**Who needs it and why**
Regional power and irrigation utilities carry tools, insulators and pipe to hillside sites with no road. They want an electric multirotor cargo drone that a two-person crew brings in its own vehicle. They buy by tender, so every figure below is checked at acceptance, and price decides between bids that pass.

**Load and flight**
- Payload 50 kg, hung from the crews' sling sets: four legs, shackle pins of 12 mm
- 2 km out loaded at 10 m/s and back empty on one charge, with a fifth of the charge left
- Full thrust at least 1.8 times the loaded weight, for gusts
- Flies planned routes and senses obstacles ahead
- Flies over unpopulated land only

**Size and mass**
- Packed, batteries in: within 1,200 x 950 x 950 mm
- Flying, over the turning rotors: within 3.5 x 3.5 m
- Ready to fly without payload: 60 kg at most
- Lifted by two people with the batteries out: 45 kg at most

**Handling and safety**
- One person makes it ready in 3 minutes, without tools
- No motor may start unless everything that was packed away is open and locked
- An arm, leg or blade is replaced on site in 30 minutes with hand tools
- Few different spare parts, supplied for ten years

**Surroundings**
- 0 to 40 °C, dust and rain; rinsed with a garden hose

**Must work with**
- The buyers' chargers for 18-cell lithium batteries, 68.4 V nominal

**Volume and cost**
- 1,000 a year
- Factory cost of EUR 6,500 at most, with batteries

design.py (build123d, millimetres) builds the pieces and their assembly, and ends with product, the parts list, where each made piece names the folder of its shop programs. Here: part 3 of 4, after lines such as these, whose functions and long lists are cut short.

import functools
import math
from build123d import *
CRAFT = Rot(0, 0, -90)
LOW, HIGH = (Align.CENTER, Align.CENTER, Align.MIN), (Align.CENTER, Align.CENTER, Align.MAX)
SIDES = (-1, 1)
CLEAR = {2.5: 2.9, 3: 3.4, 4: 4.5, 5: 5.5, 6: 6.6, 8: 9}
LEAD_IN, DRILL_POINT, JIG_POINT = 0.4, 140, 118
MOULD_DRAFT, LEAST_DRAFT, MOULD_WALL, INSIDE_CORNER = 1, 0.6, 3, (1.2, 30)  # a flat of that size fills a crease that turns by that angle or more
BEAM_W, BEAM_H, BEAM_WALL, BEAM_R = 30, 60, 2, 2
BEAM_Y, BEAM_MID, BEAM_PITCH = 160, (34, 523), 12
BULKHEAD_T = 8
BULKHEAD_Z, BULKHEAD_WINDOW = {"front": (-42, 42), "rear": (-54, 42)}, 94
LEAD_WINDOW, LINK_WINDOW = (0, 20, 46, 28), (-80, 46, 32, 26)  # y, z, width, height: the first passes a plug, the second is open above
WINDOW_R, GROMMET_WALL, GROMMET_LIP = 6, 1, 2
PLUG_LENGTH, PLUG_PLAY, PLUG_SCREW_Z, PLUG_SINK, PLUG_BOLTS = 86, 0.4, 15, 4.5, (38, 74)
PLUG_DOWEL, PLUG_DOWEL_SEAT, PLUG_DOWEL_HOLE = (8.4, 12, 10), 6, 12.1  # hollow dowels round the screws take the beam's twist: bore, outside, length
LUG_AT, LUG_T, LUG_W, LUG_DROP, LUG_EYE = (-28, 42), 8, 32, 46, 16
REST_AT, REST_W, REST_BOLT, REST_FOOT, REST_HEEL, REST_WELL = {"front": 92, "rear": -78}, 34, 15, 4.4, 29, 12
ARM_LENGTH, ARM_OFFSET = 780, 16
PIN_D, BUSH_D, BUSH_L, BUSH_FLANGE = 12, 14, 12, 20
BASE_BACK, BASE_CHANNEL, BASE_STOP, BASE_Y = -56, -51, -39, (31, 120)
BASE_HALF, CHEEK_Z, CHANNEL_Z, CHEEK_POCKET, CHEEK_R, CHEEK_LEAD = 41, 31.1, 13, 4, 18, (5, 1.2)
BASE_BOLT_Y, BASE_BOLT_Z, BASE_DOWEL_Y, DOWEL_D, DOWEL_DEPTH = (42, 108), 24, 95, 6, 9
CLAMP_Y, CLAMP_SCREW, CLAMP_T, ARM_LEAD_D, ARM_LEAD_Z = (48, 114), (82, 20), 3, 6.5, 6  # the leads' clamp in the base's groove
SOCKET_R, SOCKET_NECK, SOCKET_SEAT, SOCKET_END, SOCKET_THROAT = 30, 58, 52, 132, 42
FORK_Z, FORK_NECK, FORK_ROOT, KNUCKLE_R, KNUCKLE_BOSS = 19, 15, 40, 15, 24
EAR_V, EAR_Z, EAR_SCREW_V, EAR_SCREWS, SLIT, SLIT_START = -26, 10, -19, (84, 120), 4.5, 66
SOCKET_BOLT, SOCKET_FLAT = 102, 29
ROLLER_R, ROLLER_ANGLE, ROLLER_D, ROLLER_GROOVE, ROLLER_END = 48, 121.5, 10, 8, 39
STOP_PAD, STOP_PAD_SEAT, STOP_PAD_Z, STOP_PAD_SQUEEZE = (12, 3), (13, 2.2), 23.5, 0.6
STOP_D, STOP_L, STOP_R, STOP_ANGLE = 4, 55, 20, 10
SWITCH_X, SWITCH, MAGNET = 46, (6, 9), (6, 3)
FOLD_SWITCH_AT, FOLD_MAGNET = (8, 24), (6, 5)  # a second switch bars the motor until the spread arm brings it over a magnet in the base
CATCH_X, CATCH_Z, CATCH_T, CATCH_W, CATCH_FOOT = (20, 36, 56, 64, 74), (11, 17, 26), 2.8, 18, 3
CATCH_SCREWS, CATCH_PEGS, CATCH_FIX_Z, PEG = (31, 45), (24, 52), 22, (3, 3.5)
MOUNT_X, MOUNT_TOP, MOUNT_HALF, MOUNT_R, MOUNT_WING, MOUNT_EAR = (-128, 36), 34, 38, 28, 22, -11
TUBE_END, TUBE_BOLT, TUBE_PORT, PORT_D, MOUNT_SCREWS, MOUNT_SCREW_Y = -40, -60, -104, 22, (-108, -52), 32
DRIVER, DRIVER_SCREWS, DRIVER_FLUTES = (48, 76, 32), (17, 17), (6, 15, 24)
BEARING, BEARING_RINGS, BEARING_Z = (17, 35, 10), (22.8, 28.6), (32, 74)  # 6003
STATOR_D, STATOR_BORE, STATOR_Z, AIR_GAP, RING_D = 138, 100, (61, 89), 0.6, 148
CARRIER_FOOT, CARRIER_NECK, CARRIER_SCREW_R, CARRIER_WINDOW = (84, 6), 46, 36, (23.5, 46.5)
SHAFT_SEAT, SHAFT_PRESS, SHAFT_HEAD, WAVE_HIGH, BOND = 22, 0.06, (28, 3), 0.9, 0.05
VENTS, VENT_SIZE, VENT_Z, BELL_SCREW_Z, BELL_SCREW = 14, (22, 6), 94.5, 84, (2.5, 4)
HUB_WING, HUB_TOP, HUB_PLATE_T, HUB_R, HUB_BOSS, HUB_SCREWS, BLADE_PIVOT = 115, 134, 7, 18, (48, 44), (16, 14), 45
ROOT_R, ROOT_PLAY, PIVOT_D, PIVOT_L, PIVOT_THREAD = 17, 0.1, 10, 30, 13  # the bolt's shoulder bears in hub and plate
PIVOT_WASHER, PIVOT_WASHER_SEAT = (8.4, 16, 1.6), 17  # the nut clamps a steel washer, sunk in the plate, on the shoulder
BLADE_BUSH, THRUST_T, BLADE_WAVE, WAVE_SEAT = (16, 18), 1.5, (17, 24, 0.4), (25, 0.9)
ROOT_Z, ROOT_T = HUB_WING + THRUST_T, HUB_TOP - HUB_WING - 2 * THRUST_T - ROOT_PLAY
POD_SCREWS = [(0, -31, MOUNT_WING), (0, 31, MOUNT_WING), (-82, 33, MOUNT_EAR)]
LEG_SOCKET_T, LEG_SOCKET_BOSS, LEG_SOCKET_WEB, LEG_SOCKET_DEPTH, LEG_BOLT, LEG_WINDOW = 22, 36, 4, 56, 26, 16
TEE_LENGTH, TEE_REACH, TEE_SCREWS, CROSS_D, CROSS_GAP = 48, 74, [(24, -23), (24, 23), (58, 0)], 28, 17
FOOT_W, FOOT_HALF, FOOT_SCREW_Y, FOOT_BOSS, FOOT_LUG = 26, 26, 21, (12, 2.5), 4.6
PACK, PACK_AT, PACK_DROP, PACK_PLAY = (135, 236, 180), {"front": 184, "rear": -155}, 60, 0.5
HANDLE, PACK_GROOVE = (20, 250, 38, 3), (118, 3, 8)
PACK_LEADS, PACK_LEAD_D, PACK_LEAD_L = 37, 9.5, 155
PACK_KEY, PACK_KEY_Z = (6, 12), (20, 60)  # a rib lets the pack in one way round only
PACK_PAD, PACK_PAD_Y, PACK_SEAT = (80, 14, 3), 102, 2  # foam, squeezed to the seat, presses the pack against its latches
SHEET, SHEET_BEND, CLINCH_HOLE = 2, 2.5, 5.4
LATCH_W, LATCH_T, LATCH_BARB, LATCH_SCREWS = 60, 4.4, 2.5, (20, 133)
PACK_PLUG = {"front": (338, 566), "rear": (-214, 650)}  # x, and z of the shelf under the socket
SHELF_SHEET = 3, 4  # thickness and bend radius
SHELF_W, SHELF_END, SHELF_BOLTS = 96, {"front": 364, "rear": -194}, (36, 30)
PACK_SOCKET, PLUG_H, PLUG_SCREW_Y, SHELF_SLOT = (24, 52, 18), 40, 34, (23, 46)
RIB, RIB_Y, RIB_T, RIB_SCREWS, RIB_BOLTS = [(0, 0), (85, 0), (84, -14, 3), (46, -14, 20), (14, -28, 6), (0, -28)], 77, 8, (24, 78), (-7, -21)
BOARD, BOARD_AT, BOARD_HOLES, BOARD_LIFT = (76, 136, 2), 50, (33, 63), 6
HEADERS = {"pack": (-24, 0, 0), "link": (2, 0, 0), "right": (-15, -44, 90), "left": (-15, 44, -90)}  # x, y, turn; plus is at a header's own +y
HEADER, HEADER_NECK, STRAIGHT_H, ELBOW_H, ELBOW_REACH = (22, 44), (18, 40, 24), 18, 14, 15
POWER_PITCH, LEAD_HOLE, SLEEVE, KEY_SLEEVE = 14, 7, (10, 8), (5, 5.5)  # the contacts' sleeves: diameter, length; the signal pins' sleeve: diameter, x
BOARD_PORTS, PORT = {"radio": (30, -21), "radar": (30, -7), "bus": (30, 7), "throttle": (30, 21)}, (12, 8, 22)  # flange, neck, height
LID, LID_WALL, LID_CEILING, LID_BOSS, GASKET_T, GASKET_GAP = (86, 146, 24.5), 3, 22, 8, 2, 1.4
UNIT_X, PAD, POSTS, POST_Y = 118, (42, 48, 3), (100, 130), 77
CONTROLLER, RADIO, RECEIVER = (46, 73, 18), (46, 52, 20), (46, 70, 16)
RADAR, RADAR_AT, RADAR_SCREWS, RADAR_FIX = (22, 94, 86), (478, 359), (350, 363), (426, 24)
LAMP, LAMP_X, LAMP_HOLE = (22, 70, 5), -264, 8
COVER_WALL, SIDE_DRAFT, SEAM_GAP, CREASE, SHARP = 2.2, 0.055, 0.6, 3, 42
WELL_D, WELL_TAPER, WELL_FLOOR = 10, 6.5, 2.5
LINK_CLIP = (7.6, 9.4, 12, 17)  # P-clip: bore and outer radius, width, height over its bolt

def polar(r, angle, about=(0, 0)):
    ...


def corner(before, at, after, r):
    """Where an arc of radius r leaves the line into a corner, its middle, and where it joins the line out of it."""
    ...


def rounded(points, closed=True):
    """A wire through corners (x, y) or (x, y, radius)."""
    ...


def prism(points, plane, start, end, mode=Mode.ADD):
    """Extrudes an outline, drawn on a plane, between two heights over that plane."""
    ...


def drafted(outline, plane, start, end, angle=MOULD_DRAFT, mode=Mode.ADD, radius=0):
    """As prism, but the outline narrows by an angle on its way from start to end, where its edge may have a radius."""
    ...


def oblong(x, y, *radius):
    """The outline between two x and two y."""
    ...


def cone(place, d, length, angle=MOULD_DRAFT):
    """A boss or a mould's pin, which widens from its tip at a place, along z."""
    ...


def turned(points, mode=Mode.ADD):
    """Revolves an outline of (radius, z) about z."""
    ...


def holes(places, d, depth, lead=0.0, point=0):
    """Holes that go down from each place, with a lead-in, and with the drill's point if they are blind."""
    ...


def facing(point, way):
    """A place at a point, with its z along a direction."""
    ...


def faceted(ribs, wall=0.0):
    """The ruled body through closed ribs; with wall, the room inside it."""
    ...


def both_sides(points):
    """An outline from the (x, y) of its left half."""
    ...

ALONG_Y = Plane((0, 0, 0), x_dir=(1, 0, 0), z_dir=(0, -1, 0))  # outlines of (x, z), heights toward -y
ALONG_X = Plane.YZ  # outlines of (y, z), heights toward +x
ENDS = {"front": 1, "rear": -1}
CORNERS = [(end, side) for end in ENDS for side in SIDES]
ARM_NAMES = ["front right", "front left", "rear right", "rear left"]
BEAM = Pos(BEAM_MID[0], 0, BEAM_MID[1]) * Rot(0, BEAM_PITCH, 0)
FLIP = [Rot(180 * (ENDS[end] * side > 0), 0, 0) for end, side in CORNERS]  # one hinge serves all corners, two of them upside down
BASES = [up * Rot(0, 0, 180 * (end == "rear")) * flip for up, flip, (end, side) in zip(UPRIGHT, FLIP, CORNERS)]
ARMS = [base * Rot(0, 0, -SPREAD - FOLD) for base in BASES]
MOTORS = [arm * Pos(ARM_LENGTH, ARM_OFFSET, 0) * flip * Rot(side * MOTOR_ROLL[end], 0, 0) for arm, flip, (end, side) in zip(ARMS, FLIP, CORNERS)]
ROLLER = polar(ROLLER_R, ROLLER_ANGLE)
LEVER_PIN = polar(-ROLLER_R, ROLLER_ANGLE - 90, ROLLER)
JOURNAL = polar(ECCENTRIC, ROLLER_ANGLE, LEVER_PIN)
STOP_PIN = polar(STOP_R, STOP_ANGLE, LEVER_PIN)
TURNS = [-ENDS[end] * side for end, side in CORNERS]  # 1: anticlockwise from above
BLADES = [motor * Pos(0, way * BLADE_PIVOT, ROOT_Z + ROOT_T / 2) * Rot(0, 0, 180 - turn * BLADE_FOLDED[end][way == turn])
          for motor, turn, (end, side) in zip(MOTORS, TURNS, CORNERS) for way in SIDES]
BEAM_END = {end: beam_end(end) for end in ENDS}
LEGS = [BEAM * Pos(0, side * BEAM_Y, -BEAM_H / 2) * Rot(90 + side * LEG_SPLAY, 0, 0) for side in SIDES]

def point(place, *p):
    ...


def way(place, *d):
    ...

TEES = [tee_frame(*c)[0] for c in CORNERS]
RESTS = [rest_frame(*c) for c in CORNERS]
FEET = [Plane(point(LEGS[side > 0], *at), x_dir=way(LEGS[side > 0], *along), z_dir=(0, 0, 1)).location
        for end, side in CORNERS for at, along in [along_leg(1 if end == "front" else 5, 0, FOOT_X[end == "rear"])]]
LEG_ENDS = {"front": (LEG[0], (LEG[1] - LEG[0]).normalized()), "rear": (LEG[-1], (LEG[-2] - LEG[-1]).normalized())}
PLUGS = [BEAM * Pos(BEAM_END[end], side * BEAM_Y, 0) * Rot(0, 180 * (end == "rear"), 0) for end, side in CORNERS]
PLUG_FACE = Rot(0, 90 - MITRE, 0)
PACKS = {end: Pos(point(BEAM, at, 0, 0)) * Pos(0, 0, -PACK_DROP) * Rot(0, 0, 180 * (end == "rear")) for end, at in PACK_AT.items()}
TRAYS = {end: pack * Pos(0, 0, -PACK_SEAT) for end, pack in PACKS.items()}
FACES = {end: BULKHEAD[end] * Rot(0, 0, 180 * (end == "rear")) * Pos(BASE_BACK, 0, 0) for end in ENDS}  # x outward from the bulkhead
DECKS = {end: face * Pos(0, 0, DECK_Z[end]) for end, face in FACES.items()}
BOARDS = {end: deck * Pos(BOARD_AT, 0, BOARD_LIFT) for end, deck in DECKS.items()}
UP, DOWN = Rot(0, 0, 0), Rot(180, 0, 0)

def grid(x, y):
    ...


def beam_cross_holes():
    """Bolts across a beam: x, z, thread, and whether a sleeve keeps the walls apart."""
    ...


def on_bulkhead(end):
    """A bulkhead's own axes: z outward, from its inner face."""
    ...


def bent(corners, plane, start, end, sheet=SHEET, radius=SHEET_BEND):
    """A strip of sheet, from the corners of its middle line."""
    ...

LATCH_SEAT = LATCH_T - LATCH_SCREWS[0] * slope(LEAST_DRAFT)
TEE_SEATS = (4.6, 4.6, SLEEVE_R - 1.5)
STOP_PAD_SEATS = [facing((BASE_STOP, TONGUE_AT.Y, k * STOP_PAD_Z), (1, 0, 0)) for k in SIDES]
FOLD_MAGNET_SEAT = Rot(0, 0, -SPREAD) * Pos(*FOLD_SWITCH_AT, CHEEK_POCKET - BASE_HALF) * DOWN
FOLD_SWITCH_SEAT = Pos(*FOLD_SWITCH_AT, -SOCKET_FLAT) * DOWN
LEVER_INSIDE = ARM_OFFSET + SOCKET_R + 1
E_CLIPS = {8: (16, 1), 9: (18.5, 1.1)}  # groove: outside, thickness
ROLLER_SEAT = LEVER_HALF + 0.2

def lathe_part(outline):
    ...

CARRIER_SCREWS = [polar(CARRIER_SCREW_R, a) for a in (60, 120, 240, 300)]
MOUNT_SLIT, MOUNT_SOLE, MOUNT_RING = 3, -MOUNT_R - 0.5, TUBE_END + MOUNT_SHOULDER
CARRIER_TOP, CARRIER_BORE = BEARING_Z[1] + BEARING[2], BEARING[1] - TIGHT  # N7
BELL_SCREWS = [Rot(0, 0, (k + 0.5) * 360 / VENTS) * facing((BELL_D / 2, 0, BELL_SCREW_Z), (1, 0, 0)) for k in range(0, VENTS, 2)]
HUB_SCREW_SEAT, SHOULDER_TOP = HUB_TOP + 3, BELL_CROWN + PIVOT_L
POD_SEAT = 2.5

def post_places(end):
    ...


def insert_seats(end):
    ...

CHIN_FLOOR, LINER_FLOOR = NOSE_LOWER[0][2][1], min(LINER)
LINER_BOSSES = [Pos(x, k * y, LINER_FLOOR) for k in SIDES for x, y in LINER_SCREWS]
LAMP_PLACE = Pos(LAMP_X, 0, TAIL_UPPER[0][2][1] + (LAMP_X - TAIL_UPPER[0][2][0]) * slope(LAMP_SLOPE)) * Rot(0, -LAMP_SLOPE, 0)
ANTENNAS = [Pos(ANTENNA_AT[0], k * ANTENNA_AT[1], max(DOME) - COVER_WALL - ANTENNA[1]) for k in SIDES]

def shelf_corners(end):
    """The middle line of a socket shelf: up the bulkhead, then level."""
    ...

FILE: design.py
def grommet(window):
    """Lines a window of the rear bulkhead, with a lip on each face. It is slit, and goes round the leads."""
    with BuildPart() as rubber:
        for more, low, high in ((0, 0, BULKHEAD_T), (GROMMET_LIP, -GROMMET_LIP, 0), (GROMMET_LIP, BULKHEAD_T, BULKHEAD_T + GROMMET_LIP)):
            with BuildSketch(Plane.XY.offset(low)):
                RectangleRounded(window[2] + 2 * more, window[3] + 2 * more, WINDOW_R + more)
                RectangleRounded(window[2] - 2 * GROMMET_WALL, window[3] - 2 * GROMMET_WALL, WINDOW_R - GROMMET_WALL, mode=Mode.SUBTRACT)
            extrude(amount=high - low)
        split(bisect_by=Plane.XZ.offset(window[1] - BULKHEAD_Z["rear"][1]))
    return rubber.part


def socket_shelf(end):
    (x, z), sheet = PACK_PLUG[end], SHELF_SHEET[0]
    with BuildPart() as shelf:
        add(bent(shelf_corners(end), ALONG_Y, -SHELF_W / 2, SHELF_W / 2, *SHELF_SHEET))
        if end == "rear":
            with Locations(FACES[end] * Pos(sheet / 2, 0, LEAD_WINDOW[1])):
                Box(2 * sheet, LEAD_WINDOW[2] + 6, LEAD_WINDOW[3] + 6, mode=Mode.SUBTRACT)
        holes([FACES[end] * facing((sheet, k * SHELF_BOLTS[0], SHELF_BOLTS[1]), (1, 0, 0)) for k in SIDES], CLEAR[5], sheet)
        holes([Pos(x, k * PLUG_SCREW_Y, z) for k in SIDES], CLINCH_HOLE, sheet)
        with BuildSketch(Plane.XY.offset(z)):
            with Locations((x, 0)):
                RectangleRounded(*SHELF_SLOT, 3)
        extrude(amount=-sheet, mode=Mode.SUBTRACT)
    return shelf.part


def make_front_shelf():
    return socket_shelf("front")


def make_rear_shelf():
    return socket_shelf("rear")


RADAR_WEB, RADAR_WALL = (372, 460), [(372, 344), (470, 344), (474, 340), (486, 340), (486, 367)]


def make_radar_bracket():
    y, z = (RADAR[1] + SHEET) / 2, CHIN_FLOOR - SHEET / 2
    with BuildPart() as bracket:
        add(bent([(-y, z - 12), (-y, z), (y, z), (y, z - 12)], ALONG_X, *RADAR_WEB))
        for k in SIDES:
            prism([*RADAR_WALL, (RADAR_WEB[1], RADAR_WALL[-1][1]), (RADAR_WEB[1], z - 10), (RADAR_WEB[0], z - 10)], ALONG_Y, k * y - SHEET / 2, k * y + SHEET / 2)
        holes([facing((RADAR_AT[0], 60, h), (0, 1, 0)) for h in RADAR_SCREWS], CLEAR[3], 120)
        holes([Pos(RADAR_FIX[0], k * RADAR_FIX[1], z + SHEET) for k in SIDES], CLEAR[4], 2 * SHEET)
    return bracket.part


RADAR_TAPS = [facing((0, k * RADAR[1] / 2, h - RADAR_AT[1]), (0, k, 0)) for k in SIDES for h in RADAR_SCREWS]


def make_radar():
    with BuildPart() as radar:
        Box(*RADAR)
        chamfer(radar.edges().filter_by(Axis.X), 7)
        chamfer(radar.edges().group_by(Axis.X)[-1], 1.5)
        holes(RADAR_TAPS, 3, 10)
        holes([facing((RADAR[0] / 2, y, z), (1, 0, 0)) for y, z in grid(37, 34)], 4.5, 1)
    return radar.part


ON_BOARD = {name: Pos(x, y, BOARD[2]) * Rot(0, 0, turn) for name, (x, y, turn) in HEADERS.items()}
POLES = [Pos(0, k * POWER_PITCH / 2, 0) for k in SIDES]
SHOULDER_H = LID_CEILING - GASKET_GAP - BOARD_LIFT - BOARD[2]  # of the headers and sockets, under the lid's gasket


def make_power_board():
    with BuildPart() as board:
        with BuildSketch():
            RectangleRounded(*BOARD[:2], 3)
        extrude(amount=BOARD[2])
        holes([Pos(*p, BOARD[2]) for p in grid(*BOARD_HOLES)], 3.2, BOARD[2])
        holes([header * pole for header in ON_BOARD.values() for pole in POLES], LEAD_HOLE, BOARD[2])
    return board.part


def lid_openings():
    """Where the headers and sockets pass lid and gasket."""
    with BuildSketch() as openings:
        with Locations(*[Pos(x, y) * Rot(0, 0, turn) for x, y, turn in HEADERS.values()]):
            RectangleRounded(HEADER_NECK[0] + 0.6, HEADER_NECK[1] + 0.6, 2.3)
        with Locations(*BOARD_PORTS.values()):
            Circle(PORT[1] / 2 + 0.3)
    return openings.sketch


def lid_room():
    with BuildPart() as room:
        drafted(oblong(*[(LID_WALL - v / 2, v / 2 - LID_WALL) for v in LID[:2]], 7 - LID_WALL), Plane.XY, 0, LID_CEILING)
        fillet(room.edges().group_by(Axis.Z)[-1], LID_WALL / 2)
    return room.part


def make_board_lid():
    """With the tray it shuts the board in. Its bosses seat on the board, which sets the squeeze of both gaskets."""
    seat = BOARD_LIFT + BOARD[2]
    with BuildPart() as lid:
        drafted(oblong(*[(-v / 2, v / 2) for v in LID[:2]], 7), Plane.XY, GASKET_GAP, LID[2])
        fillet(lid.edges().group_by(Axis.Z)[-1], 2)
        add(lid_room(), mode=Mode.SUBTRACT)
        add([cone(Pos(*p, seat), LID_BOSS, LID_CEILING - seat, LEAST_DRAFT) for p in grid(*BOARD_HOLES)])
        add([cone(Pos(*p, LID[2]) * DOWN, CLEAR[3], LID[2], LEAST_DRAFT) for p in grid(*BOARD_HOLES)], mode=Mode.SUBTRACT)
        extrude(lid_openings(), LID[2], dir=(0, 0, 1), mode=Mode.SUBTRACT)
    return lid.part


def make_rim_gasket():
    with BuildPart() as gasket:
        with BuildSketch():
            RectangleRounded(*LID[:2], 7)
            RectangleRounded(LID[0] - 2 * LID_WALL - 2, LID[1] - 2 * LID_WALL - 2, 3, mode=Mode.SUBTRACT)
        extrude(amount=GASKET_T)
    return gasket.part


def make_header_gasket():
    with BuildPart() as gasket:
        with BuildSketch():
            RectangleRounded(BOARD[0], 2 * BOARD_HOLES[1] - LID_BOSS - 2, 3)
        extrude(amount=GASKET_T)
        extrude(lid_openings(), GASKET_T, dir=(0, 0, 1), mode=Mode.SUBTRACT)
    return gasket.part


def socket_face(z, half):
    """Bores too narrow for a finger, with the two contacts and, off centre as a key, the signal pins; and a groove for each latch."""
    holes([Pos(0, 0, z) * pole for pole in POLES], SLEEVE[0], SLEEVE[1] + 0.5, LEAD_IN)
    holes([Pos(KEY_SLEEVE[1], 0, z)], KEY_SLEEVE[0], SLEEVE[1] + 0.5, LEAD_IN)
    with Locations(*[(0, k * half, z - 3.4) for k in SIDES]):
        Box(9, 1.6, 2, align=HIGH, mode=Mode.SUBTRACT)


def plug_face(z, half):
    """The sleeves that enter a socket, and a latch at each end."""
    with Locations(*[Pos(0, 0, z) * pole for pole in POLES]):
        Cylinder(SLEEVE[0] / 2 - 0.05, SLEEVE[1], align=HIGH)
    with Locations((KEY_SLEEVE[1], 0, z)):
        Cylinder(KEY_SLEEVE[0] / 2 - 0.05, SLEEVE[1], align=HIGH)
    latch = [(-1, 12), (1.7, 12), (1.7, -5.2), (0, -5.2), (-0.6, -4), (-0.6, -3.5), (0.3, -3.5), (0.3, 9.5), (-1, 9.5)]
    for k in SIDES:
        prism([(k * (half + y), z + h) for y, h in latch], ALONG_X, -4, 4)


def make_power_header():
    with BuildPart() as header:
        with BuildSketch():
            RectangleRounded(*HEADER, 3)
        extrude(amount=SHOULDER_H)
        with BuildSketch():
            RectangleRounded(*HEADER_NECK[:2], 2)
        extrude(amount=HEADER_NECK[2])
        with Locations(*POLES):
            Cylinder(LEAD_HOLE / 2 - 0.1, BOARD[2] + 1, align=HIGH)
        socket_face(HEADER_NECK[2], HEADER_NECK[1] / 2)
    return header.part


def make_signal_socket():
    flange, neck, high = PORT
    return lathe_part([(0, 0), (flange / 2, 0), (flange / 2, SHOULDER_H), (neck / 2, SHOULDER_H), (neck / 2, high - 0.5), (neck / 2 - 0.5, high), (0, high)])


def make_damping_pad():
    with BuildPart() as pad:
        with BuildSketch():
            RectangleRounded(*PAD[:2], 4)
        extrude(amount=PAD[2])
    return pad.part


def cased_unit(size, ports):
    """A cased board, with a row of keyed sockets in its lid."""
    with BuildPart() as unit:
        with BuildSketch():
            RectangleRounded(*size[:2], 4)
        extrude(amount=size[2])
        chamfer(unit.edges().group_by(Axis.Z)[-1], 1.5)
        with Locations((-size[0] / 2 + 8, 0, size[2])):
            with GridLocations(1, 12, 1, ports):
                Box(6, 9, 5, align=HIGH, mode=Mode.SUBTRACT)
    return unit.part


def make_flight_controller():
    return cased_unit(CONTROLLER, 5)


def make_radio_link():
    return cased_unit(RADIO, 3)


def make_rtk_receiver():
    return cased_unit(RECEIVER, 5)


def header_plug(reach, high):
    """A plug for a header. An elbow reaches out to the side where its leads leave."""
    x, y, z = HEADER_NECK
    with BuildPart() as plug:
        prism(both_sides([(-reach, y / 2, 2), (x / 2, y / 2, 2)]), Plane.XY, z, z + high)
        chamfer(plug.edges().group_by(Axis.Z)[-1], 1)
        plug_face(z, y / 2)
    return plug.part


def make_arm_plug():
    return header_plug(ELBOW_REACH, ELBOW_H)


def make_straight_plug():
    return header_plug(HEADER_NECK[0] / 2, STRAIGHT_H)


def make_battery_pack():
    x, y, z = PACK
    wide, long, high, thick = HANDLE
    with BuildPart() as pack:
        with BuildSketch():
            RectangleRounded(x, y, 5)
        extrude(amount=z)
        chamfer(pack.edges().group_by(Axis.Z)[-1] + pack.edges().group_by(Axis.Z)[0], 2)
        with BuildSketch(Plane.XY.offset(z - 24)):
            Rectangle(x + 2, y + 2)
            RectangleRounded(x - 2, y - 2, 4, mode=Mode.SUBTRACT)
        extrude(amount=1.5, mode=Mode.SUBTRACT)
        with Locations(*[(0, k * y / 2, PACK_GROOVE[0]) for k in SIDES]):
            Box(LATCH_W + 12, 2 * PACK_GROOVE[1], PACK_GROOVE[2], align=LOW, mode=Mode.SUBTRACT)
        prism([(-x / 2, PACK_KEY_Z[0]), (-x / 2 - PACK_KEY[0], PACK_KEY_Z[0]), (-x / 2 - PACK_KEY[0], PACK_KEY_Z[1] - PACK_KEY[0]), (-x / 2, PACK_KEY_Z[1])], ALONG_Y, -PACK_KEY[1] / 2, PACK_KEY[1] / 2)
        outer = [(y / 2 - 1, z - 20), (long / 2, z - 20), (long / 2, z + high, 18)]
        inner = [(long / 2 - thick, z + high - thick, 18 - thick), (long / 2 - thick, z - 6), (y / 2 - 1, z - 6)]
        mirrored = lambda half: [(-p[0], *p[1:]) for p in half[::-1]]
        prism([*outer, *mirrored(outer), *mirrored(inner), *inner], ALONG_X, -wide / 2, wide / 2)
    return pack.part


def make_pack_socket():
    x, y, z = PACK_SOCKET
    with BuildPart() as socket:
        with BuildSketch():
            RectangleRounded(x, 2 * PLUG_SCREW_Y + 14, 5)
        extrude(amount=4)
        with BuildSketch():
            RectangleRounded(x, y, 3)
        extrude(amount=z)
        socket_face(z, y / 2)
        holes([Pos(0, k * PLUG_SCREW_Y, 4) for k in SIDES], CLEAR[4], 4)
    return socket.part


def make_pack_plug():
    x, y, z = PACK_SOCKET[0] / 2, PACK_SOCKET[1] / 2, PACK_SOCKET[2]
    with BuildPart() as plug:
        add(faceted([[(*p, z + h) for p in both_sides([(-a, b), (a, b)])] for h, a, b in ((0, x, y), (12, x, y), (PLUG_H - 6, 7, 15), (PLUG_H, 7, 15))]))
        plug_face(z, y)
    return plug.part


def make_status_lamp():
    with BuildPart() as lamp:
        with BuildSketch():
            RectangleRounded(*LAMP[:2], 5)
        extrude(amount=LAMP[2])
        chamfer(lamp.edges().group_by(Axis.Z)[-1], 1.5)
    return lamp.part


# Standard parts

CAP_HEADS = {3: (5.5, 2.5), 4: (7, 3), 5: (8.5, 4), 6: (10, 5), 8: (13, 6)}  # head, key
LOCK_NUTS = {5: (8, 4.7, 6.2), 6: (10, 5.2, 7), 8: (13, 6.8, 9.2)}


def socket_head(outline, top, key, deep):
    with BuildPart() as piece:
        turned(outline)
        with BuildSketch(Plane.XY.offset(top)):
            RegularPolygon(key / 2, 6, major_radius=False)
        extrude(amount=-deep, mode=Mode.SUBTRACT)
    return piece.part


def shank(d, length):
    return [(0, -length), (d * 0.42, -length), (d / 2, d * 0.08 - length)]


@functools.cache
def cap_screw(d, length):
    head, key = CAP_HEADS[d]
    return socket_head([*shank(d, length), (d / 2, 0), (head / 2, 0), (head / 2, 0.9 * d), (head / 2 - 0.1 * d, d), (0, d)], d, key, 0.55 * d)


def sunk_screw(d, length):
    return socket_head([*shank(d, length), (d / 2, -0.62 * d), (1.12 * d, 0), (0, 0)], 0, CAP_HEADS[d][1] - 1, 0.44 * d)


def make_plug_dowel():
    bore, r, length = PLUG_DOWEL[0] / 2, PLUG_DOWEL[1] / 2, PLUG_DOWEL[2]
    return lathe_part([(bore, 0), (r - 0.3, 0), (r, 0.5), (r, length - 0.5), (r - 0.3, length), (bore + 1, length), (bore, length - 1)])


def make_bell_screw():
    d, length = BELL_SCREW
    return socket_head([*shank(d, length), (d / 2, 0), (2.35, 0), (2.35, 0.3), (1.9, 1), (1.1, 1.4), (0, 1.4)], 1.4, 1.5, 1)


def make_blade_bolt():
    r = PIVOT_D / 2 - 0.01
    return socket_head([*shank(8, PIVOT_THREAD), (4, 0), (r - 0.3, 0), (r, 0.3), (r, PIVOT_L), (8, PIVOT_L), (8, PIVOT_L + 7), (0, PIVOT_L + 7)], PIVOT_L + 7, 5, 4)


@functools.cache
def tapping_screw(length):
    return lathe_part([(0, -length), (0.4, -length), (2.1, 3.4 - length), (2.1, 0), (4, 0), (4, 2), (2.6, 3.4), (0, 3.4)])


def hexagon_nut(d, flats, high, collar=0):
    with BuildPart() as nut:
        with BuildSketch():
            RegularPolygon(flats / 2, 6, major_radius=False)
        extrude(amount=high)
        Cylinder(flats / 2 - 0.4, max(collar, high), align=LOW)
        holes([Pos(0, 0, max(collar, high))], d, max(collar, high))
    return nut.part


@functools.cache
def lock_nut(d):
    return hexagon_nut(d, *LOCK_NUTS[d])


@functools.cache
def e_clip(groove):
    d, thick = E_CLIPS[groove]
    with BuildPart() as clip:
        Cylinder(d / 2, thick, align=LOW)
        Cylinder(groove / 2, thick, align=LOW, mode=Mode.SUBTRACT)
        Box(d, 0.84 * groove, thick, align=(Align.MIN, Align.CENTER, Align.MIN), mode=Mode.SUBTRACT)
    return clip.part


def dowel(d, length):
    return lathe_part([(0, 0), (0.4 * d, 0), (d / 2, 0.1 * d), (d / 2, length - 0.1 * d), (0.4 * d, length), (0, length)])


def make_fold_bush():
    return lathe_part([(PIN_D / 2, 1), (PIN_D / 2, 1 - BUSH_L), (BUSH_D / 2 - 0.2, 1 - BUSH_L), (BUSH_D / 2, 1.6 - BUSH_L), (BUSH_D / 2, 0), (BUSH_FLANGE / 2, 0), (BUSH_FLANGE / 2, 1)])


def raceway(play):
    rim, middle = BEARING_RINGS[0] / 2, BEARING[2] / 2
    return [(rim + play, middle - 2), (rim + play - 1, middle - 1), (rim + play - 1, middle + 1), (rim + play, middle + 2)]


def make_bearing_outer():
    """The outer ring, with the seals and the row of balls."""
    d, high = BEARING[1] / 2, BEARING[2]
    seal, rim = BEARING_RINGS[0] / 2 + 0.25, BEARING_RINGS[1] / 2
    return lathe_part([(seal, 0.3), (rim, 0.3), (rim, 0), (d - 0.3, 0), (d, 0.3), (d, high - 0.3), (d - 0.3, high), (rim, high), (rim, high - 0.3), (seal, high - 0.3), *raceway(0.02)[::-1]])


def make_bearing_inner():
    d, rim, high = BEARING[0] / 2, BEARING_RINGS[0] / 2, BEARING[2]
    return lathe_part([(d, 0), (rim, 0), *raceway(0), (rim, high), (d, high)])

def make_link_clip():
    bore, r, wide, high = LINK_CLIP
    with BuildPart() as clip:
        with BuildSketch(ALONG_X):
            with Locations((high, r)):
                Circle(r)
            add(Face(rounded([(-7, 0), (high, 0), (high, 1.6), (-7, 1.6)])))
            with Locations((high, r)):
                Circle(bore, mode=Mode.SUBTRACT)
        extrude(amount=wide / 2, both=True)
        holes([Pos(0, 0, 1.6)], 6.4, 1.6)
    return clip.part


def make_clinch_nut():
    return lathe_part([(2, -0.9), (2.7, -0.9), (2.7, 0), (3.95, 0), (3.95, 2), (2, 2)])


def wave_washer(bore, d, thick, high):
    crest = (high - thick) / 2
    rims = [Edge.make_spline([(*polar(r, a), crest + crest * math.cos(math.radians(3 * a))) for a in range(0, 360, 10)], periodic=True) for r in (bore / 2 + 0.1, d / 2)]
    with BuildPart() as washer:
        extrude(Face.make_surface_from_curves(*rims), amount=thick, dir=(0, 0, 1))
    return washer.part


def make_preload_washer():
    return wave_washer(BEARING[0], 24, 0.25, WAVE_HIGH)


def make_blade_wave_washer():
    return wave_washer(*BLADE_WAVE, WAVE_SEAT[1] + ROOT_PLAY)


def disc(d, high):
    return lathe_part([(0, 0), (d / 2, 0), (d / 2, high), (0, high)])


# Where each copy lies. A screw's z points the way it comes from.

LEVERS = [arm * Pos(LEVER_PIN) for arm in ARMS]
LEG_BOLTS = [LEGS[side > 0] * Pos(LEG_ENDS[end][0] + LEG_ENDS[end][1] * LEG_BOLT) * Rot(180 * (side > 0), 0, 0) for end, side in CORNERS]
UNITS = [DECKS["front"] * Pos(UNIT_X, 30, 0), DECKS["front"] * Pos(UNIT_X, -36, 0), DECKS["rear"] * Pos(UNIT_X, 0, 0)]
SHELVES = [Pos(x, 0, z) * Rot(0, 0, 180 * (end == "rear")) for end, (x, z) in PACK_PLUG.items()]  # each socket faces its pack the same way, with plus at its own +y
TUBES = ["Arm tube-1", "Arm tube-2", "Rear right tube-1", "Rear left tube-1"]
RADAR_PLACE = Pos(RADAR_AT[0], 0, RADAR_AT[1])


def across_beam(spots):
    """Places on the beams' outer faces, z outward."""
    return [BEAM * facing((x, side * (BEAM_Y + BEAM_W / 2), z), (0, side, 0)) for side in SIDES for x, z, *_ in spots]


def lifted(places, z, turn=UP):
    return [p * Pos(0, 0, z) * turn for p in places]


def on_each(frames, places):
    return [frame * p for frame in frames for p in places]


def upright(frames, spots, z):
    """Places on hinge parts, z up whichever way up the hinge lies."""
    return [frame * Pos(*p, 0) * flip * Pos(0, 0, z) for frame, flip in zip(frames, FLIP) for p in spots]


TRAY_SPOTS, LUG_SPOTS, REST_SPOTS = across_beam(beam_cross_holes()[:4]), across_beam(beam_cross_holes()[4:6]), across_beam(beam_cross_holes()[6:])
CLIPPED = [side > 0 and z > 0 for side in SIDES for _, z, *_ in beam_cross_holes()[6:]]  # the upper rest bolts of the left beam hold the link leads
LINK_CLIPS = [BEAM * Pos(x, BEAM_Y - BEAM_W / 2, z) * ALONG_Y.location for x, z, *_ in beam_cross_holes()[6:] if z > 0]
RIBS = on_each(DECKS.values(), [Pos(0, k * RIB_Y + RIB_T / 2, -SHEET) * ALONG_Y.location for k in SIDES])
LATCHES = on_each(TRAYS.values(), [UP, Rot(0, 0, 180)])
LATCH_SPOTS = on_each(LATCHES, [Pos(k * LATCH_SCREWS[0], LATCH_SCREWS[1], 0) for k in SIDES])
POST_SPOTS = [p for end in ENDS for p in post_places(end)]
BOARD_SPOTS = on_each(BOARDS.values(), [Pos(p) for p in grid(*BOARD_HOLES)])
LIDS = lifted(BOARDS.values(), -BOARD_LIFT)
TUBE_PLACES = upright(ARMS, [(0, ARM_OFFSET)], 0)
PIVOTS = on_each(MOTORS, [Pos(0, k * BLADE_PIVOT, 0) for k in SIDES])
SOCKET_SPOTS = on_each(SHELVES, [Pos(0, k * PLUG_SCREW_Y, 0) for k in SIDES])

PLACES = {
    "Side beam right": [BEAM * Pos(0, -BEAM_Y, 0)], "Side beam left": [BEAM * Pos(0, BEAM_Y, 0)], "Beam plug": PLUGS,
    "Front bulkhead": [on_bulkhead("front")], "Rear bulkhead": [on_bulkhead("rear")],
    "Plug screw": on_each(PLUGS, [PLUG_FACE * Pos(k * PLUG_SCREW_Z, 0, BULKHEAD_T) for k in SIDES]),
    "Plug dowel": on_each(PLUGS, [PLUG_FACE * Pos(k * PLUG_SCREW_Z, 0, -PLUG_DOWEL_SEAT) for k in SIDES]),
    "Pack pad": on_each(TRAYS.values(), [Pos(0, k * PACK_PAD_Y, 0) for k in SIDES]),
    "Pack tray": list(TRAYS.values()), "Pack latch": LATCHES, "Latch screw": lifted(LATCH_SPOTS, LATCH_SEAT), "Latch nut": lifted(LATCH_SPOTS, -SHEET, DOWN),
    "Tray bolt": TRAY_SPOTS, "Tray nut": lifted(TRAY_SPOTS, -BEAM_W - SHEET, DOWN),
    "Load lug": [BEAM * Pos(x, side * (BEAM_Y - (BEAM_W + LUG_T) / 2), 0) * Rot(0, -BEAM_PITCH, 0) * ALONG_Y.location * Pos(0, 0, -LUG_T / 2) for side in SIDES for x in LUG_AT],
    "Lug bolt": LUG_SPOTS, "Lug nut": lifted(LUG_SPOTS, -BEAM_W - LUG_T, DOWN), "Lug sleeve": lifted(LUG_SPOTS, -BEAM_WALL, DOWN),
    "Beam sleeve": lifted(TRAY_SPOTS[1::2] + REST_SPOTS, -BEAM_WALL, DOWN),
    "Front arm rest": RESTS[:2], "Rear arm rest": RESTS[2:], "Link clip": LINK_CLIPS,
    "Rest bolt": lifted(REST_SPOTS, REST_FOOT), "Rest washer": lifted([p for p, clipped in zip(REST_SPOTS, CLIPPED) if not clipped], -BEAM_W, DOWN), "Rest nut": lifted(REST_SPOTS, -BEAM_W - 1.6, DOWN),
    "Front leg socket right": LEGS[:1], "Front leg socket left": LEGS[1:], "Rear leg socket right": LEGS[:1], "Rear leg socket left": LEGS[1:],
    "Leg socket bolt": [BEAM * Pos(BEAM_END[end] - ENDS[end] * s, side * BEAM_Y, BEAM_H / 2) for end, side in CORNERS for s in PLUG_BOLTS],
    "Landing tube": LEGS, "Leg bolt": lifted(LEG_BOLTS, LEG_SOCKET_BOSS / 2), "Leg nut": lifted(LEG_BOLTS, -LEG_SOCKET_BOSS / 2, DOWN),
    "Front cross tube": [TEES[0] * Pos(CROSS_GAP, 0, 0)], "Rear cross tube": [TEES[2] * Pos(CROSS_GAP, 0, 0)],
    "Front tee": TEES[:2], "Front tee cap": TEES[:2], "Rear tee": TEES[2:], "Rear tee cap": TEES[2:],
    "Tee screw": on_each(TEES, [Pos(*p, TEE_SEATS[0]) for p in TEE_SCREWS[:2]]), "Tee bolt": on_each(TEES, [Pos(*TEE_SCREWS[2], TEE_SEATS[2])]),
    "Tee nut": on_each(TEES, [Pos(*p, -seat) * DOWN for p, seat in zip(TEE_SCREWS, TEE_SEATS)]),
    "Foot": FEET, "Foot cap": FEET, "Foot screw": on_each(FEET, [Pos(0, k * FOOT_SCREW_Y, FOOT_LUG) for k in SIDES]),
    "Hinge base": BASES, "Stop pad": on_each(BASES, lifted(STOP_PAD_SEATS, -STOP_PAD_SEAT[1])),
    "Lead clamp": BASES, "Clamp screw": on_each(BASES, [facing((BASE_STOP + CLAMP_T, CLAMP_SCREW[0], k * CLAMP_SCREW[1]), (1, 0, 0)) for k in SIDES]),
    "Base dowel": on_each(BASES, [facing((BASE_BACK + DOWEL_DEPTH, BASE_DOWEL_Y, k * BASE_BOLT_Z), (-1, 0, 0)) for k in SIDES]),
    "Base bolt": on_each(BASES, [facing((BASE_BACK - BULKHEAD_T, y, k * BASE_BOLT_Z), (-1, 0, 0)) for y in BASE_BOLT_Y for k in SIDES]),
    "Fold pin": upright(BASES, [(0, 0)], BASE_HALF), "Fold pin clip": lifted(upright(BASES, [(0, 0)], -BASE_HALF - 0.22), 0, DOWN),
    "Arm socket": ARMS, "Fold bush": on_each(ARMS, [turn * Pos(0, 0, SOCKET_R) for turn in (UP, DOWN)]),
    "Socket screw": on_each(ARMS, [Pos(x, EAR_SCREW_V, EAR_Z - 1) for x in EAR_SCREWS]),
    "Socket bolt": upright(ARMS, [(SOCKET_BOLT, ARM_OFFSET)], SOCKET_FLAT), "Socket nut": lifted(upright(ARMS, [(SOCKET_BOLT, ARM_OFFSET)], -SOCKET_FLAT), 0, DOWN),
    "Lock lever": ARMS, "Lever spring": LEVERS, "Stop pin": on_each(ARMS, [Pos(*STOP_PIN, -STOP_L / 2)]),
    "Lever pin": on_each(ARMS, [Pos(JOURNAL) * Rot(0, 0, ROLLER_ANGLE)]), "Lever screw": on_each(ARMS, [Pos(*JOURNAL, -SOCKET_FLAT) * DOWN]),
    "Lever catch": ARMS, "Catch screw": on_each(ARMS, [facing((x, ARM_OFFSET + SOCKET_R + CATCH_FOOT, CATCH_FIX_Z), (0, 1, 0)) for x in CATCH_SCREWS]),
    "Lock switch": on_each(ARMS, [facing((SWITCH_X, ARM_OFFSET + SOCKET_R - SWITCH[1], 0), (0, 1, 0))]), "Lock magnet": on_each(ARMS, [facing((SWITCH_X, LEVER_INSIDE + MAGNET[1], 0), (0, -1, 0))]),
    "Fold switch": on_each(ARMS, lifted([FOLD_SWITCH_SEAT], -SWITCH[1])), "Fold magnet": on_each(BASES, lifted([FOLD_MAGNET_SEAT], -FOLD_MAGNET[1])),
    "Lock roller": on_each(ARMS, [Pos(ROLLER)]), "Roller clip": on_each(ARMS, [Pos(ROLLER) * Rot(0, 0, -60) * turn * Pos(0, 0, ROLLER_SEAT + 0.02) for turn in (UP, DOWN)]),
    "Arm tube": TUBE_PLACES[:2], "Rear right tube": TUBE_PLACES[2:3], "Rear left tube": TUBE_PLACES[3:], "Motor mount": MOTORS,
    "Mount screw": on_each(MOTORS, [Pos(x, MOUNT_SCREW_Y, MOUNT_EAR) * DOWN for x in MOUNT_SCREWS]), "Mount bolt": on_each(MOTORS, [Pos(TUBE_BOLT, 0, MOUNT_SOLE) * DOWN]),
    "Motor driver": on_each(MOTORS, [Pos(TUBE_PORT, 0, MOUNT_TOP)]), "Driver screw": on_each(MOTORS, [Pos(TUBE_PORT + x, y, MOUNT_TOP + 8) for x, y in grid(*DRIVER_SCREWS)]),
    "Pod shell": MOTORS, "Pod rim": MOTORS, "Pod screw": on_each(MOTORS, [Pos(x, y, z - POD_SEAT) * DOWN for x, y, z in POD_SCREWS]),
    "Stator carrier": MOTORS, "Carrier screw": on_each(MOTORS, [Pos(*p, MOUNT_TOP + CARRIER_FOOT[1]) for p in CARRIER_SCREWS]), "Stator": MOTORS,
    "Bearing outer ring": on_each(MOTORS, [Pos(0, 0, z) for z in BEARING_Z]), "Bearing inner ring": on_each(MOTORS, [Pos(0, 0, z) for z in BEARING_Z]),
    "Bearing spacer": lifted(MOTORS, BEARING_Z[0] + BEARING[2]), "Preload washer": lifted(MOTORS, CARRIER_TOP),
    "Motor shaft": MOTORS, "Motor bell": MOTORS, "Magnet ring": MOTORS, "Bell screw": on_each(MOTORS, BELL_SCREWS),
    "Shaft washer": lifted(MOTORS, BEARING_Z[0], DOWN), "Shaft screw": lifted(MOTORS, BEARING_Z[0] - 4, DOWN),
    "Propeller hub": MOTORS, "Hub plate": MOTORS, "Hub screw": on_each(MOTORS, [Pos(*p, HUB_SCREW_SEAT) for p in grid(*HUB_SCREWS)]),
    "Blade CCW": [b for k, b in enumerate(BLADES) if TURNS[k // 2] > 0], "Blade CW": [b for k, b in enumerate(BLADES) if TURNS[k // 2] < 0],
    "Blade bolt": lifted(PIVOTS, SHOULDER_TOP, DOWN), "Blade washer": on_each(PIVOTS, [Pos(0, 0, z) for z in (HUB_WING, HUB_TOP - THRUST_T)]), "Blade bush": BLADES,
    "Blade wave washer": lifted(PIVOTS, ROOT_Z + ROOT_T - WAVE_SEAT[1]), "Pivot washer": lifted(PIVOTS, SHOULDER_TOP), "Blade nut": lifted(PIVOTS, SHOULDER_TOP + PIVOT_WASHER[2]),
    "Lead grommet": [on_bulkhead("rear") * Pos(*LEAD_WINDOW[:2])], "Link grommet": [on_bulkhead("rear") * Pos(*LINK_WINDOW[:2])],
    "Electronics tray": list(DECKS.values()), "Front shelf": [UP], "Rear shelf": [UP],
    "Deck rib": RIBS, "Rib screw": on_each(RIBS, [facing((-BULKHEAD_T, y, RIB_T / 2), (-1, 0, 0)) for y in RIB_BOLTS]),
    "Deck screw": on_each(RIBS, [facing((x, SHEET, RIB_T / 2), (0, 1, 0)) for x in RIB_SCREWS]),
    "Shelf bolt": on_each(FACES.values(), [facing((SHELF_SHEET[0], k * SHELF_BOLTS[0], SHELF_BOLTS[1]), (1, 0, 0)) for k in SIDES]),
    "Board standoff": lifted(BOARD_SPOTS, -BOARD_LIFT - SHEET), "Power board": list(BOARDS.values()), "Board screw": lifted(BOARD_SPOTS, LID[2] - BOARD_LIFT),
    "Power header": on_each(BOARDS.values(), ON_BOARD.values()), "Signal socket": on_each(BOARDS.values(), [Pos(*p, BOARD[2]) for p in BOARD_PORTS.values()]),
    "Board lid": LIDS, "Rim gasket": LIDS, "Header gasket": lifted(LIDS, LID_CEILING - GASKET_T),
    "Arm plug": [BOARDS[end] * ON_BOARD["left" if side * ENDS[end] > 0 else "right"] for end, side in CORNERS], "Elbow plug": [BOARDS["rear"] * ON_BOARD["pack"]],
    "Straight plug": [BOARDS[end] * ON_BOARD[name] for end, name in (("front", "pack"), ("front", "link"), ("rear", "link"))],
    "Damping pad": UNITS, "Flight controller": lifted(UNITS[:1], PAD[2]), "Radio link": lifted(UNITS[1:2], PAD[2]), "RTK receiver": lifted(UNITS[2:], PAD[2]),
    "Pack socket": SHELVES, "Pack plug": SHELVES, "Shelf nut": lifted(SOCKET_SPOTS, -SHELF_SHEET[0], DOWN), "Shelf screw": lifted(SOCKET_SPOTS, 4),
    "Battery pack": list(PACKS.values()),
    "Nose cover": [UP], "Chin cover": [UP], "Tail cover": [UP], "Tail tub": [UP],
    "Hinge liner right": [UP], "Hinge liner left": [UP], "Liner screw": lifted(LINER_BOSSES, COVER_WALL), "Nose standoff": post_places("front"), "Tail standoff": post_places("rear"),
    "Cover insert": insert_seats("front") + insert_seats("rear"), "Cover screw": lifted(POST_SPOTS, -SHEET - WELL_FLOOR, DOWN),
    "Radar bracket": [UP], "Radar": [RADAR_PLACE], "Radar screw": lifted(on_each([RADAR_PLACE], RADAR_TAPS), SHEET),
    "Radar bracket screw": [Pos(RADAR_FIX[0], k * RADAR_FIX[1], CHIN_FLOOR - SHEET) * DOWN for k in SIDES],
    "Antenna": ANTENNAS, "Status lamp": [LAMP_PLACE],
}


def copies(name, shape):
    return [CRAFT * place * shape for place in PLACES[name]]


def named(name, k=0, of=1):
    """The names of the k-th of so many equal shares of a piece's copies."""
    each = len(PLACES[name]) // of
    return [f"{name}-{k * each + i + 1}" for i in range(each)]


def at_arm(k, *names):
    return [copy for name in names for copy in named(name, k, 4)]


def blade_name(k):
    turn = TURNS[k // 2]
    return f"Blade {'CCW' if turn > 0 else 'CW'}-{sum(TURNS[i // 2] == turn for i in range(k + 1))}"


def spot(place, *p):
    return [round(v, 3) for v in point(CRAFT * place, *p)]


def heading(place, *d):
    return [round(v, 6) for v in way(CRAFT * place, *d).normalized()]


def put(names, travel, direction=(0, 0, 1)):
    """A step for each run of copies that come the same way, from a direction in their own axes."""
    steps = []
    for copy in [names] if isinstance(names, str) else names:
        name, k = copy.rsplit("-", 1)
        come = heading(PLACES[name][int(k) - 1], *direction)
        if steps and steps[-1]["from"] == come:
            steps[-1]["put"].append(copy)
        else:
            steps.append({"put": [copy], "from": come, "travel": travel})
    return steps


def built_aside(group, first, steps, place, direction, travel):
    return [{"group": group, "steps": [{"put": [first]}, *steps]}, {"put": ["@" + group], "from": heading(place, *direction), "travel": travel}]


def frame_order():
    steps = [{"put": ["Front bulkhead-1"]}]
    for k, side in enumerate(("right", "left")):
        plugs = put([f"Beam plug-{k + 1}", f"Beam plug-{k + 3}"], 110, (1, 0, 0)) + put(at_arm(k, "Plug dowel") + at_arm(k + 2, "Plug dowel"), 12)
        steps += built_aside(f"{side} beam", f"Side beam {side}-1", plugs, FACES["front"], (-1, 0, 0), 40)
    steps += put(named("Plug screw", 0, 2), 35) + put("Rear bulkhead-1", 40) + put(named("Plug screw", 1, 2), 35)
    for k in range(4):
        steps += built_aside(f"{ARM_NAMES[k]} base", f"Hinge base-{k + 1}", put(at_arm(k, "Base dowel"), 20) + put(at_arm(k, "Stop pad", "Fold magnet"), 10), BASES[k], (1, 0, 0), 40) + put(at_arm(k, "Base bolt"), 30)
    steps += put(named("Beam sleeve") + named("Lug sleeve"), 35)
    steps += [{"put": named("Load lug"), "from": [0, 0, -1], "travel": 90}] + put(named("Lug bolt"), 50) + put(named("Lug nut"), 15)
    steps += put(named("Front arm rest") + named("Rear arm rest"), 40, (0, 1, 0))
    steps += put(named("Rest bolt"), 90) + put(named("Rest washer") + named("Link clip"), 18) + put(named("Rest nut"), 18)
    steps += put(named("Deck rib"), 20, (1, 0, 0)) + put(named("Rib screw"), 20)
    for k, end in enumerate(ENDS):
        steps += built_aside(f"{end} tray", f"Pack tray-{k + 1}", put(named("Latch nut", k, 2), 6), TRAYS[end], (0, 0, 1), 160) + put([f"Tray bolt-{4 * s + 2 * k + i}" for s in (0, 1) for i in (1, 2)], 45)
    steps += put(named("Tray nut"), 14) + put(named("Pack latch"), 150, (0, -0.6, 1)) + put(named("Latch screw"), 18) + put(named("Pack pad"), 110)
    for k, side in enumerate(("right", "left")):
        sockets = [{"put": [f"{end.title()} leg socket {side}-1"], "from": heading(LEGS[k], *-LEG_ENDS[end][1]), "travel": 70} for end in ENDS]
        # The tube rises over the front foot's screws, so they come from outside
        way_in = [[round(v * length, 3) for v in heading(FEET[k], *d)] for d, length in (((0, 0, 1), 35), ((0, -SIDES[k], 0.5), 140))]
        feet = [s for i in (k, k + 2) for s in put(f"Foot-{i + 1}", 30, (0, 0, -1)) + put(f"Foot cap-{i + 1}", 25) + [{"put": [screw], "path": way_in} for screw in at_arm(i, "Foot screw")]]
        bolts = put([f"Leg bolt-{k + 1}", f"Leg bolt-{k + 3}"], 50) + put([f"Leg nut-{k + 1}", f"Leg nut-{k + 3}"], 15)
        steps += built_aside(f"{side} leg", f"Landing tube-{k + 1}", sockets + bolts + feet, BEAM, (0, 0, -1), 60)
    steps += put(named("Leg socket bolt"), 85)
    for k, end in enumerate(("Front", "Rear")):
        steps += put(f"{end} tee cap-1", 30, (0, 0, -1)) + put(f"{end} tee-2", 30) + put(f"{end} cross tube-1", 40) + put(f"{end} tee-1", 30) + put(f"{end} tee cap-2", 30, (0, 0, -1))
    return steps + put(named("Tee screw") + named("Tee bolt"), 45) + put(named("Tee nut"), 18)


def arm_order(k):
    n, below = k + 1, (0, 0, -1)
    bearings = lambda i: [{"put": [f"Bearing outer ring-{2 * k + i}", f"Bearing inner ring-{2 * k + i}"], "from": heading(MOTORS[k], *below), "travel": 60}]
    stator = bearings(2) + put(f"Bearing spacer-{n}", 45, below) + bearings(1) + put(f"Stator-{n}", 40)
    bell = put(f"Motor shaft-{n}", 97) + put(f"Magnet ring-{n}", 40, below) + put(at_arm(k, "Bell screw"), 8)
    lock = put(f"Lock magnet-{n}", 6) + put(f"Lock roller-{n}", 70) + put(at_arm(k, "Roller clip"), 12, (-1, 0, 0))
    steps = put(at_arm(k, "Fold bush"), 15) + put(at_arm(k, "Lock switch", "Fold switch"), 12)
    steps += built_aside(f"{ARM_NAMES[k]} lever", f"Lock lever-{n}", lock + put(f"Lever spring-{n}", 30, (0, -1, 0)), ARMS[k], (-0.5, 1, 0), 50)
    steps += put(f"Lever pin-{n}", 60) + put(f"Lever screw-{n}", 20) + put(f"Stop pin-{n}", 60) + put(f"Lever catch-{n}", 20, (0, 1, 0)) + put(at_arm(k, "Catch screw"), 20)
    steps += put(TUBES[k], 90, (1, 0, 0)) + put(f"Socket bolt-{n}", 70) + put(f"Socket nut-{n}", 12) + put(at_arm(k, "Socket screw"), 40)
    steps += put(f"Motor mount-{n}", 100, (1, 0, 0)) + put(f"Mount bolt-{n}", 65) + put(at_arm(k, "Mount screw"), 30) + put(f"Motor driver-{n}", 20) + put(at_arm(k, "Driver screw"), 50)
    steps += built_aside(f"{ARM_NAMES[k]} stator", f"Stator carrier-{n}", stator, MOTORS[k], (0, 0, 1), 40) + put(at_arm(k, "Carrier screw"), 70) + put(f"Preload washer-{n}", 15)
    steps += built_aside(f"{ARM_NAMES[k]} bell", f"Motor bell-{n}", bell, MOTORS[k], (0, 0, 1), 70) + put(f"Shaft washer-{n}", 20) + put(f"Shaft screw-{n}", 25)
    steps += built_aside(f"{ARM_NAMES[k]} pod", f"Pod shell-{n}", put(f"Pod rim-{n}", 10), MOTORS[k], below, 100) + put(at_arm(k, "Pod screw"), 75) + propeller_order(k)
    steps = built_aside(f"{ARM_NAMES[k]} arm", f"Arm socket-{n}", steps, BASES[k], (0, -1, 0), 80) + put(f"Fold pin-{n}", 92) + put(f"Fold pin clip-{n}", 20, (-1, 0, 0))
    return steps + put(f"Arm plug-{n}", 15) + put(f"Lead clamp-{n}", 15, (1, 0, 0)) + put(at_arm(k, "Clamp screw"), 16)


def propeller_order(k):
    """The hub lies on its two bolts, and all else is dropped over them."""
    washers = at_arm(k, "Blade washer")
    steps = put(at_arm(k, "Blade bolt"), 50) + put(washers[::2], 40)
    for i in (2 * k, 2 * k + 1)[::TURNS[k]]:
        steps += built_aside(f"blade {i + 1}", blade_name(i), put(f"Blade bush-{i + 1}", 20), MOTORS[k], (0, 0, 1), 40)
    steps += put(at_arm(k, "Blade wave washer"), 25) + put(washers[1::2], 25) + put(f"Hub plate-{k + 1}", 22) + put(at_arm(k, "Pivot washer"), 15) + put(at_arm(k, "Blade nut"), 14)
    return built_aside(f"{ARM_NAMES[k]} propeller", f"Propeller hub-{k + 1}", steps, MOTORS[k], (0, 0, 1), 25) + put(at_arm(k, "Hub screw"), 45)


def electrics_order():
    steps = put(["Lead grommet-1", "Link grommet-1"], 16)
    for k, (end, units) in enumerate((("front", ["Flight controller-1", "Radio link-1"]), ("rear", ["RTK receiver-1"]))):
        steps += built_aside(f"{end} deck", f"Electronics tray-{k + 1}", put(named("Board standoff", k, 2), 14, (0, 0, -1)), DECKS[end], (0, 0, 1), 30) + put(named("Deck screw", k, 2), 14)
        steps += put(f"Rim gasket-{k + 1}", 20) + built_aside(f"{end} board", f"Power board-{k + 1}", put(named("Power header", k, 2) + named("Signal socket", k, 2), 8), DECKS[end], (0, 0, 1), 60)
        steps += built_aside(f"{end} lid", f"Board lid-{k + 1}", put(f"Header gasket-{k + 1}", 25, (0, 0, -1)), DECKS[end], (0, 0, 1), 40) + put(named("Board screw", k, 2), 30)
        steps += built_aside(f"{end} shelf", f"{end.title()} shelf-1", put(named("Shelf nut", k, 2), 6), FACES[end], (0, 0, 1), 60) + put(named("Shelf bolt", k, 2), 14)
        steps += put(f"Pack socket-{k + 1}", 20) + put(named("Shelf screw", k, 2), 12) + put(named("Damping pad")[2 * k:2 * k + 2], 10) + put(units, 25)
    # The pack sockets' leads and plugs have gone down through the shelves; the link is laid in its clips with its plugs on
    way_in = [[round(v * length, 3) for v in heading(DECKS["front"], *d)] for d, length in (((0, 0, 1), 15), ((1, 0, 0.5), 140))]
    return steps + [{"put": [plug], "path": way_in} for plug in named("Straight plug")[:2]] + put(["Elbow plug-1", "Straight plug-3"], 15)


def cover_order(end):
    """The covers of one end, once its arms are plugged in."""
    k, below = int(end == "rear"), (0, 0, -1)
    fit = lambda name: put(named("Cover insert", k, 2), 12) + put(named(f"{name} standoff"), 12, below)
    if end == "front":
        radar = put("Radar bracket-1", 30, below) + put(named("Radar bracket screw"), 18) + put("Radar-1", 100, below) + put(named("Radar screw"), 12)
        liners = put(["Hinge liner right-1", "Hinge liner left-1"], 50, (-0.3, 0, 1)) + put(named("Liner screw"), 18)
        steps = built_aside("chin", "Chin cover-1", liners + radar, DECKS[end], (1, 0, 0), 170) + built_aside("nose", "Nose cover-1", fit("Nose"), UP, (0, 0, 1), 170)
    else:
        steps = built_aside("tail", "Tail cover-1", fit("Tail") + put(named("Antenna"), 80, below) + put("Status lamp-1", 10), UP, (0, 0, 1), 180) + put("Tail tub-1", 120, below)
    return steps + put(named("Cover screw", k, 2), 80)


BEND = 3.1  # a lead's least radius, in diameters


def lead(d, finish, corners, bodies=None):
    """A cable along corners. Bodies names what carries each straight; one without a body hangs free."""
    corners, bodies = [Vector(p) for p in corners], bodies or ["frame"] * (len(corners) - 1)
    through = [(bodies[0], corners[0], corners[1] - corners[0])]
    for first, second, before, at, after in zip(bodies, bodies[1:], corners, corners[1:], corners[2:]):
        start, _, end = corner(before, at, after, BEND * d)
        through += [(first, start, at - before)] * ((start - through[-1][1]).length > 1.5) + [(second, end, after - at)]
    through += [(bodies[-1], corners[-1], corners[-1] - corners[-2])] * ((corners[-1] - through[-1][1]).length > 0.01)
    return {"d": d, "finish": f"{finish} rubber", "through": [[body, spot(UP, *p), heading(UP, *along)] for body, p, along in through if body]}


def port(end, name):
    return point(BOARDS[end], *BOARD_PORTS[name], BOARD[2] + PORT[2])


def unit_port(k, size, y):
    return point(UNITS[k], -size[0] / 2 + 8, y, PAD[2] + size[2] - 5)


def from_plug(place, pole, elbow, run):
    """Where a lead leaves a header's plug, and a point straight on from there. Pole 1 is plus, 0 the signal lead."""
    y, z = pole * POWER_PITCH / 2, HEADER_NECK[2]
    return [point(place, -ELBOW_REACH - s, y, z + ELBOW_H / 2) if elbow else point(place, 0, y, z + STRAIGHT_H + s) for s in (0, run)]


def above(end, p, z):
    """The point over p at a height on the bulkhead."""
    return p + way(BOARDS[end], 0, 0, z - point(FACES[end].inverse(), *p).Z)


def arm_leads(k):
    """The leads pass inside the fold pin, clear of the lever. Their way is 20 mm shorter folded, and that slack lies in the tube."""
    base, arm, motor, body = BASES[k], ARMS[k], MOTORS[k], f"{ARM_NAMES[k]} arm"
    x, side, leads = BASE_CHANNEL + ARM_LEAD_D / 2, ARM_OFFSET + SOCKET_R, []
    for pole in (-1, 0, 1):
        z = ARM_LEAD_Z * pole
        hinge = [point(base, *p, z) for p in ((x, BASE_Y[1] + 8), (x, 36), (-13.5, 1.5), (-8.5, -27.5))]
        tube = [point(arm, *p, z) for p in ((SOCKET_NECK, ARM_OFFSET + 11), (SOCKET_END, ARM_OFFSET + 9))]
        rise = [point(motor, TUBE_PORT + 2 - 8 * (not pole), z, h) for h in (-4, MOUNT_TOP)]
        leads.append(lead(ARM_LEAD_D if pole else 4, "black", from_plug(PLACES["Arm plug"][k], pole, True, 16) + hinge + tube + rise, ["frame"] * 5 + [None] + [body] * 3))
    switch = [point(arm, x, y, 0) for x, y in ((SWITCH_X, side - SWITCH[1]), (SWITCH_X, side - SWITCH[1] - 6.5), (SOCKET_END - 20, ARM_OFFSET + 18))]
    leads.append(lead(2, "black", switch + [point(motor, -630, 0, 20), *[point(motor, TUBE_PORT - 6, 4.5, h) for h in (16, MOUNT_TOP)]], [body] * 5))
    switch = [point(arm, *p) for p in ((*FOLD_SWITCH_AT, SWITCH[1] - SOCKET_FLAT), (*FOLD_SWITCH_AT, 3.5 - FORK_NECK), (SOCKET_END - 20, ARM_OFFSET - 10, 3.5 - FORK_NECK))]
    leads.append(lead(2, "black", switch + [point(motor, -570, -4.5, 16), *[point(motor, TUBE_PORT - 6, -4.5, h) for h in (16, MOUNT_TOP)]], [body] * 5))
    for y in (-8, 0, 8):
        corners = [(TUBE_PORT + DRIVER[0] / 2, y, MOUNT_TOP + 5), (-59, y, MOUNT_TOP + 5), (-59, y, STATOR_Z[0] - 5)]
        leads.append(lead(5, "black", [point(motor, *p) for p in corners], [body] * 2))
    return leads


def pack_leads():
    """Each pack's loop to its plug, of one length for both, and on from the socket to the board."""
    leads = []
    for pole, colour, d in ((-1, "black", PACK_LEAD_D), (1, "red", PACK_LEAD_D), (0, "black", 3)):
        y = pole * POWER_PITCH / 2
        for pack, socket in zip(PACKS.values(), SHELVES):
            cells, plug = point(pack, PACK_LEADS, y, PACK[2]), point(socket, 0, y, PACK_SOCKET[2] + PLUG_H)
            top = (PACK_LEAD_L + (4 - math.pi) * BEND * PACK_LEAD_D - abs(plug.X - cells.X) + cells.Z + plug.Z) / 2
            leads.append(lead(d, colour, [cells, (cells.X, cells.Y, top), (plug.X, plug.Y, top), plug]))
        leads.append(lead(d, colour, from_plug(PLACES["Straight plug"][0], pole, False, 22) + [point(SHELVES[0], 0, y, z) for z in (-22, 0)]))
        socket, (plug, on) = point(SHELVES[1], 0, y, 0), from_plug(PLACES["Elbow plug"][0], pole, True, 1)
        leads.append(lead(d, colour, [plug, plug + (on - plug) * ((socket.X - plug.X) / (on - plug).X), socket]))
    return leads


def link_leads():
    """Along the left beam: plus, minus, both buses, and the rear board's own lead to the flight controller."""
    leads, (y, _, _, _), top = [], LINK_WINDOW, BULKHEAD_Z["rear"][1]
    for pole, colour, d, lane, lift, lie in ((1, "red", 7, -7.5, -2, (-3.55, 0)), (-1, "black", 7, -0.5, 13, (3.55, 0)), (0, "black", 4, 5.5, 6, (0, 4.3)), (None, "black", 4, 10, -10, (0, -4.3))):
        if pole is None:
            ends = [unit_port(0, CONTROLLER, 24), port("rear", "throttle")]
        else:
            ends = [from_plug(place, pole, False, 0)[0] for place in PLACES["Straight plug"][1:]]
        front = [above("front", ends[0], 58 + lift), point(FACES["front"], 44, 135 - lie[1], 58 + lift)]
        front += [point(clip, x, LINK_CLIP[3] + lie[0], LINK_CLIP[1] + lie[1]) for clip, x in zip(LINK_CLIPS, (25, -25))]
        back = [point(FACES["rear"], *p) for p in ((-28 - lane, lie[1] - 131, top - 14 + lie[0]), (-28 - lane, y + lane, top), (27 - lane, y + lane, top))]
        leads.append(lead(d, colour, [ends[0], *front, *back, above("rear", ends[1], 84 - lift), ends[1]]))
    return leads
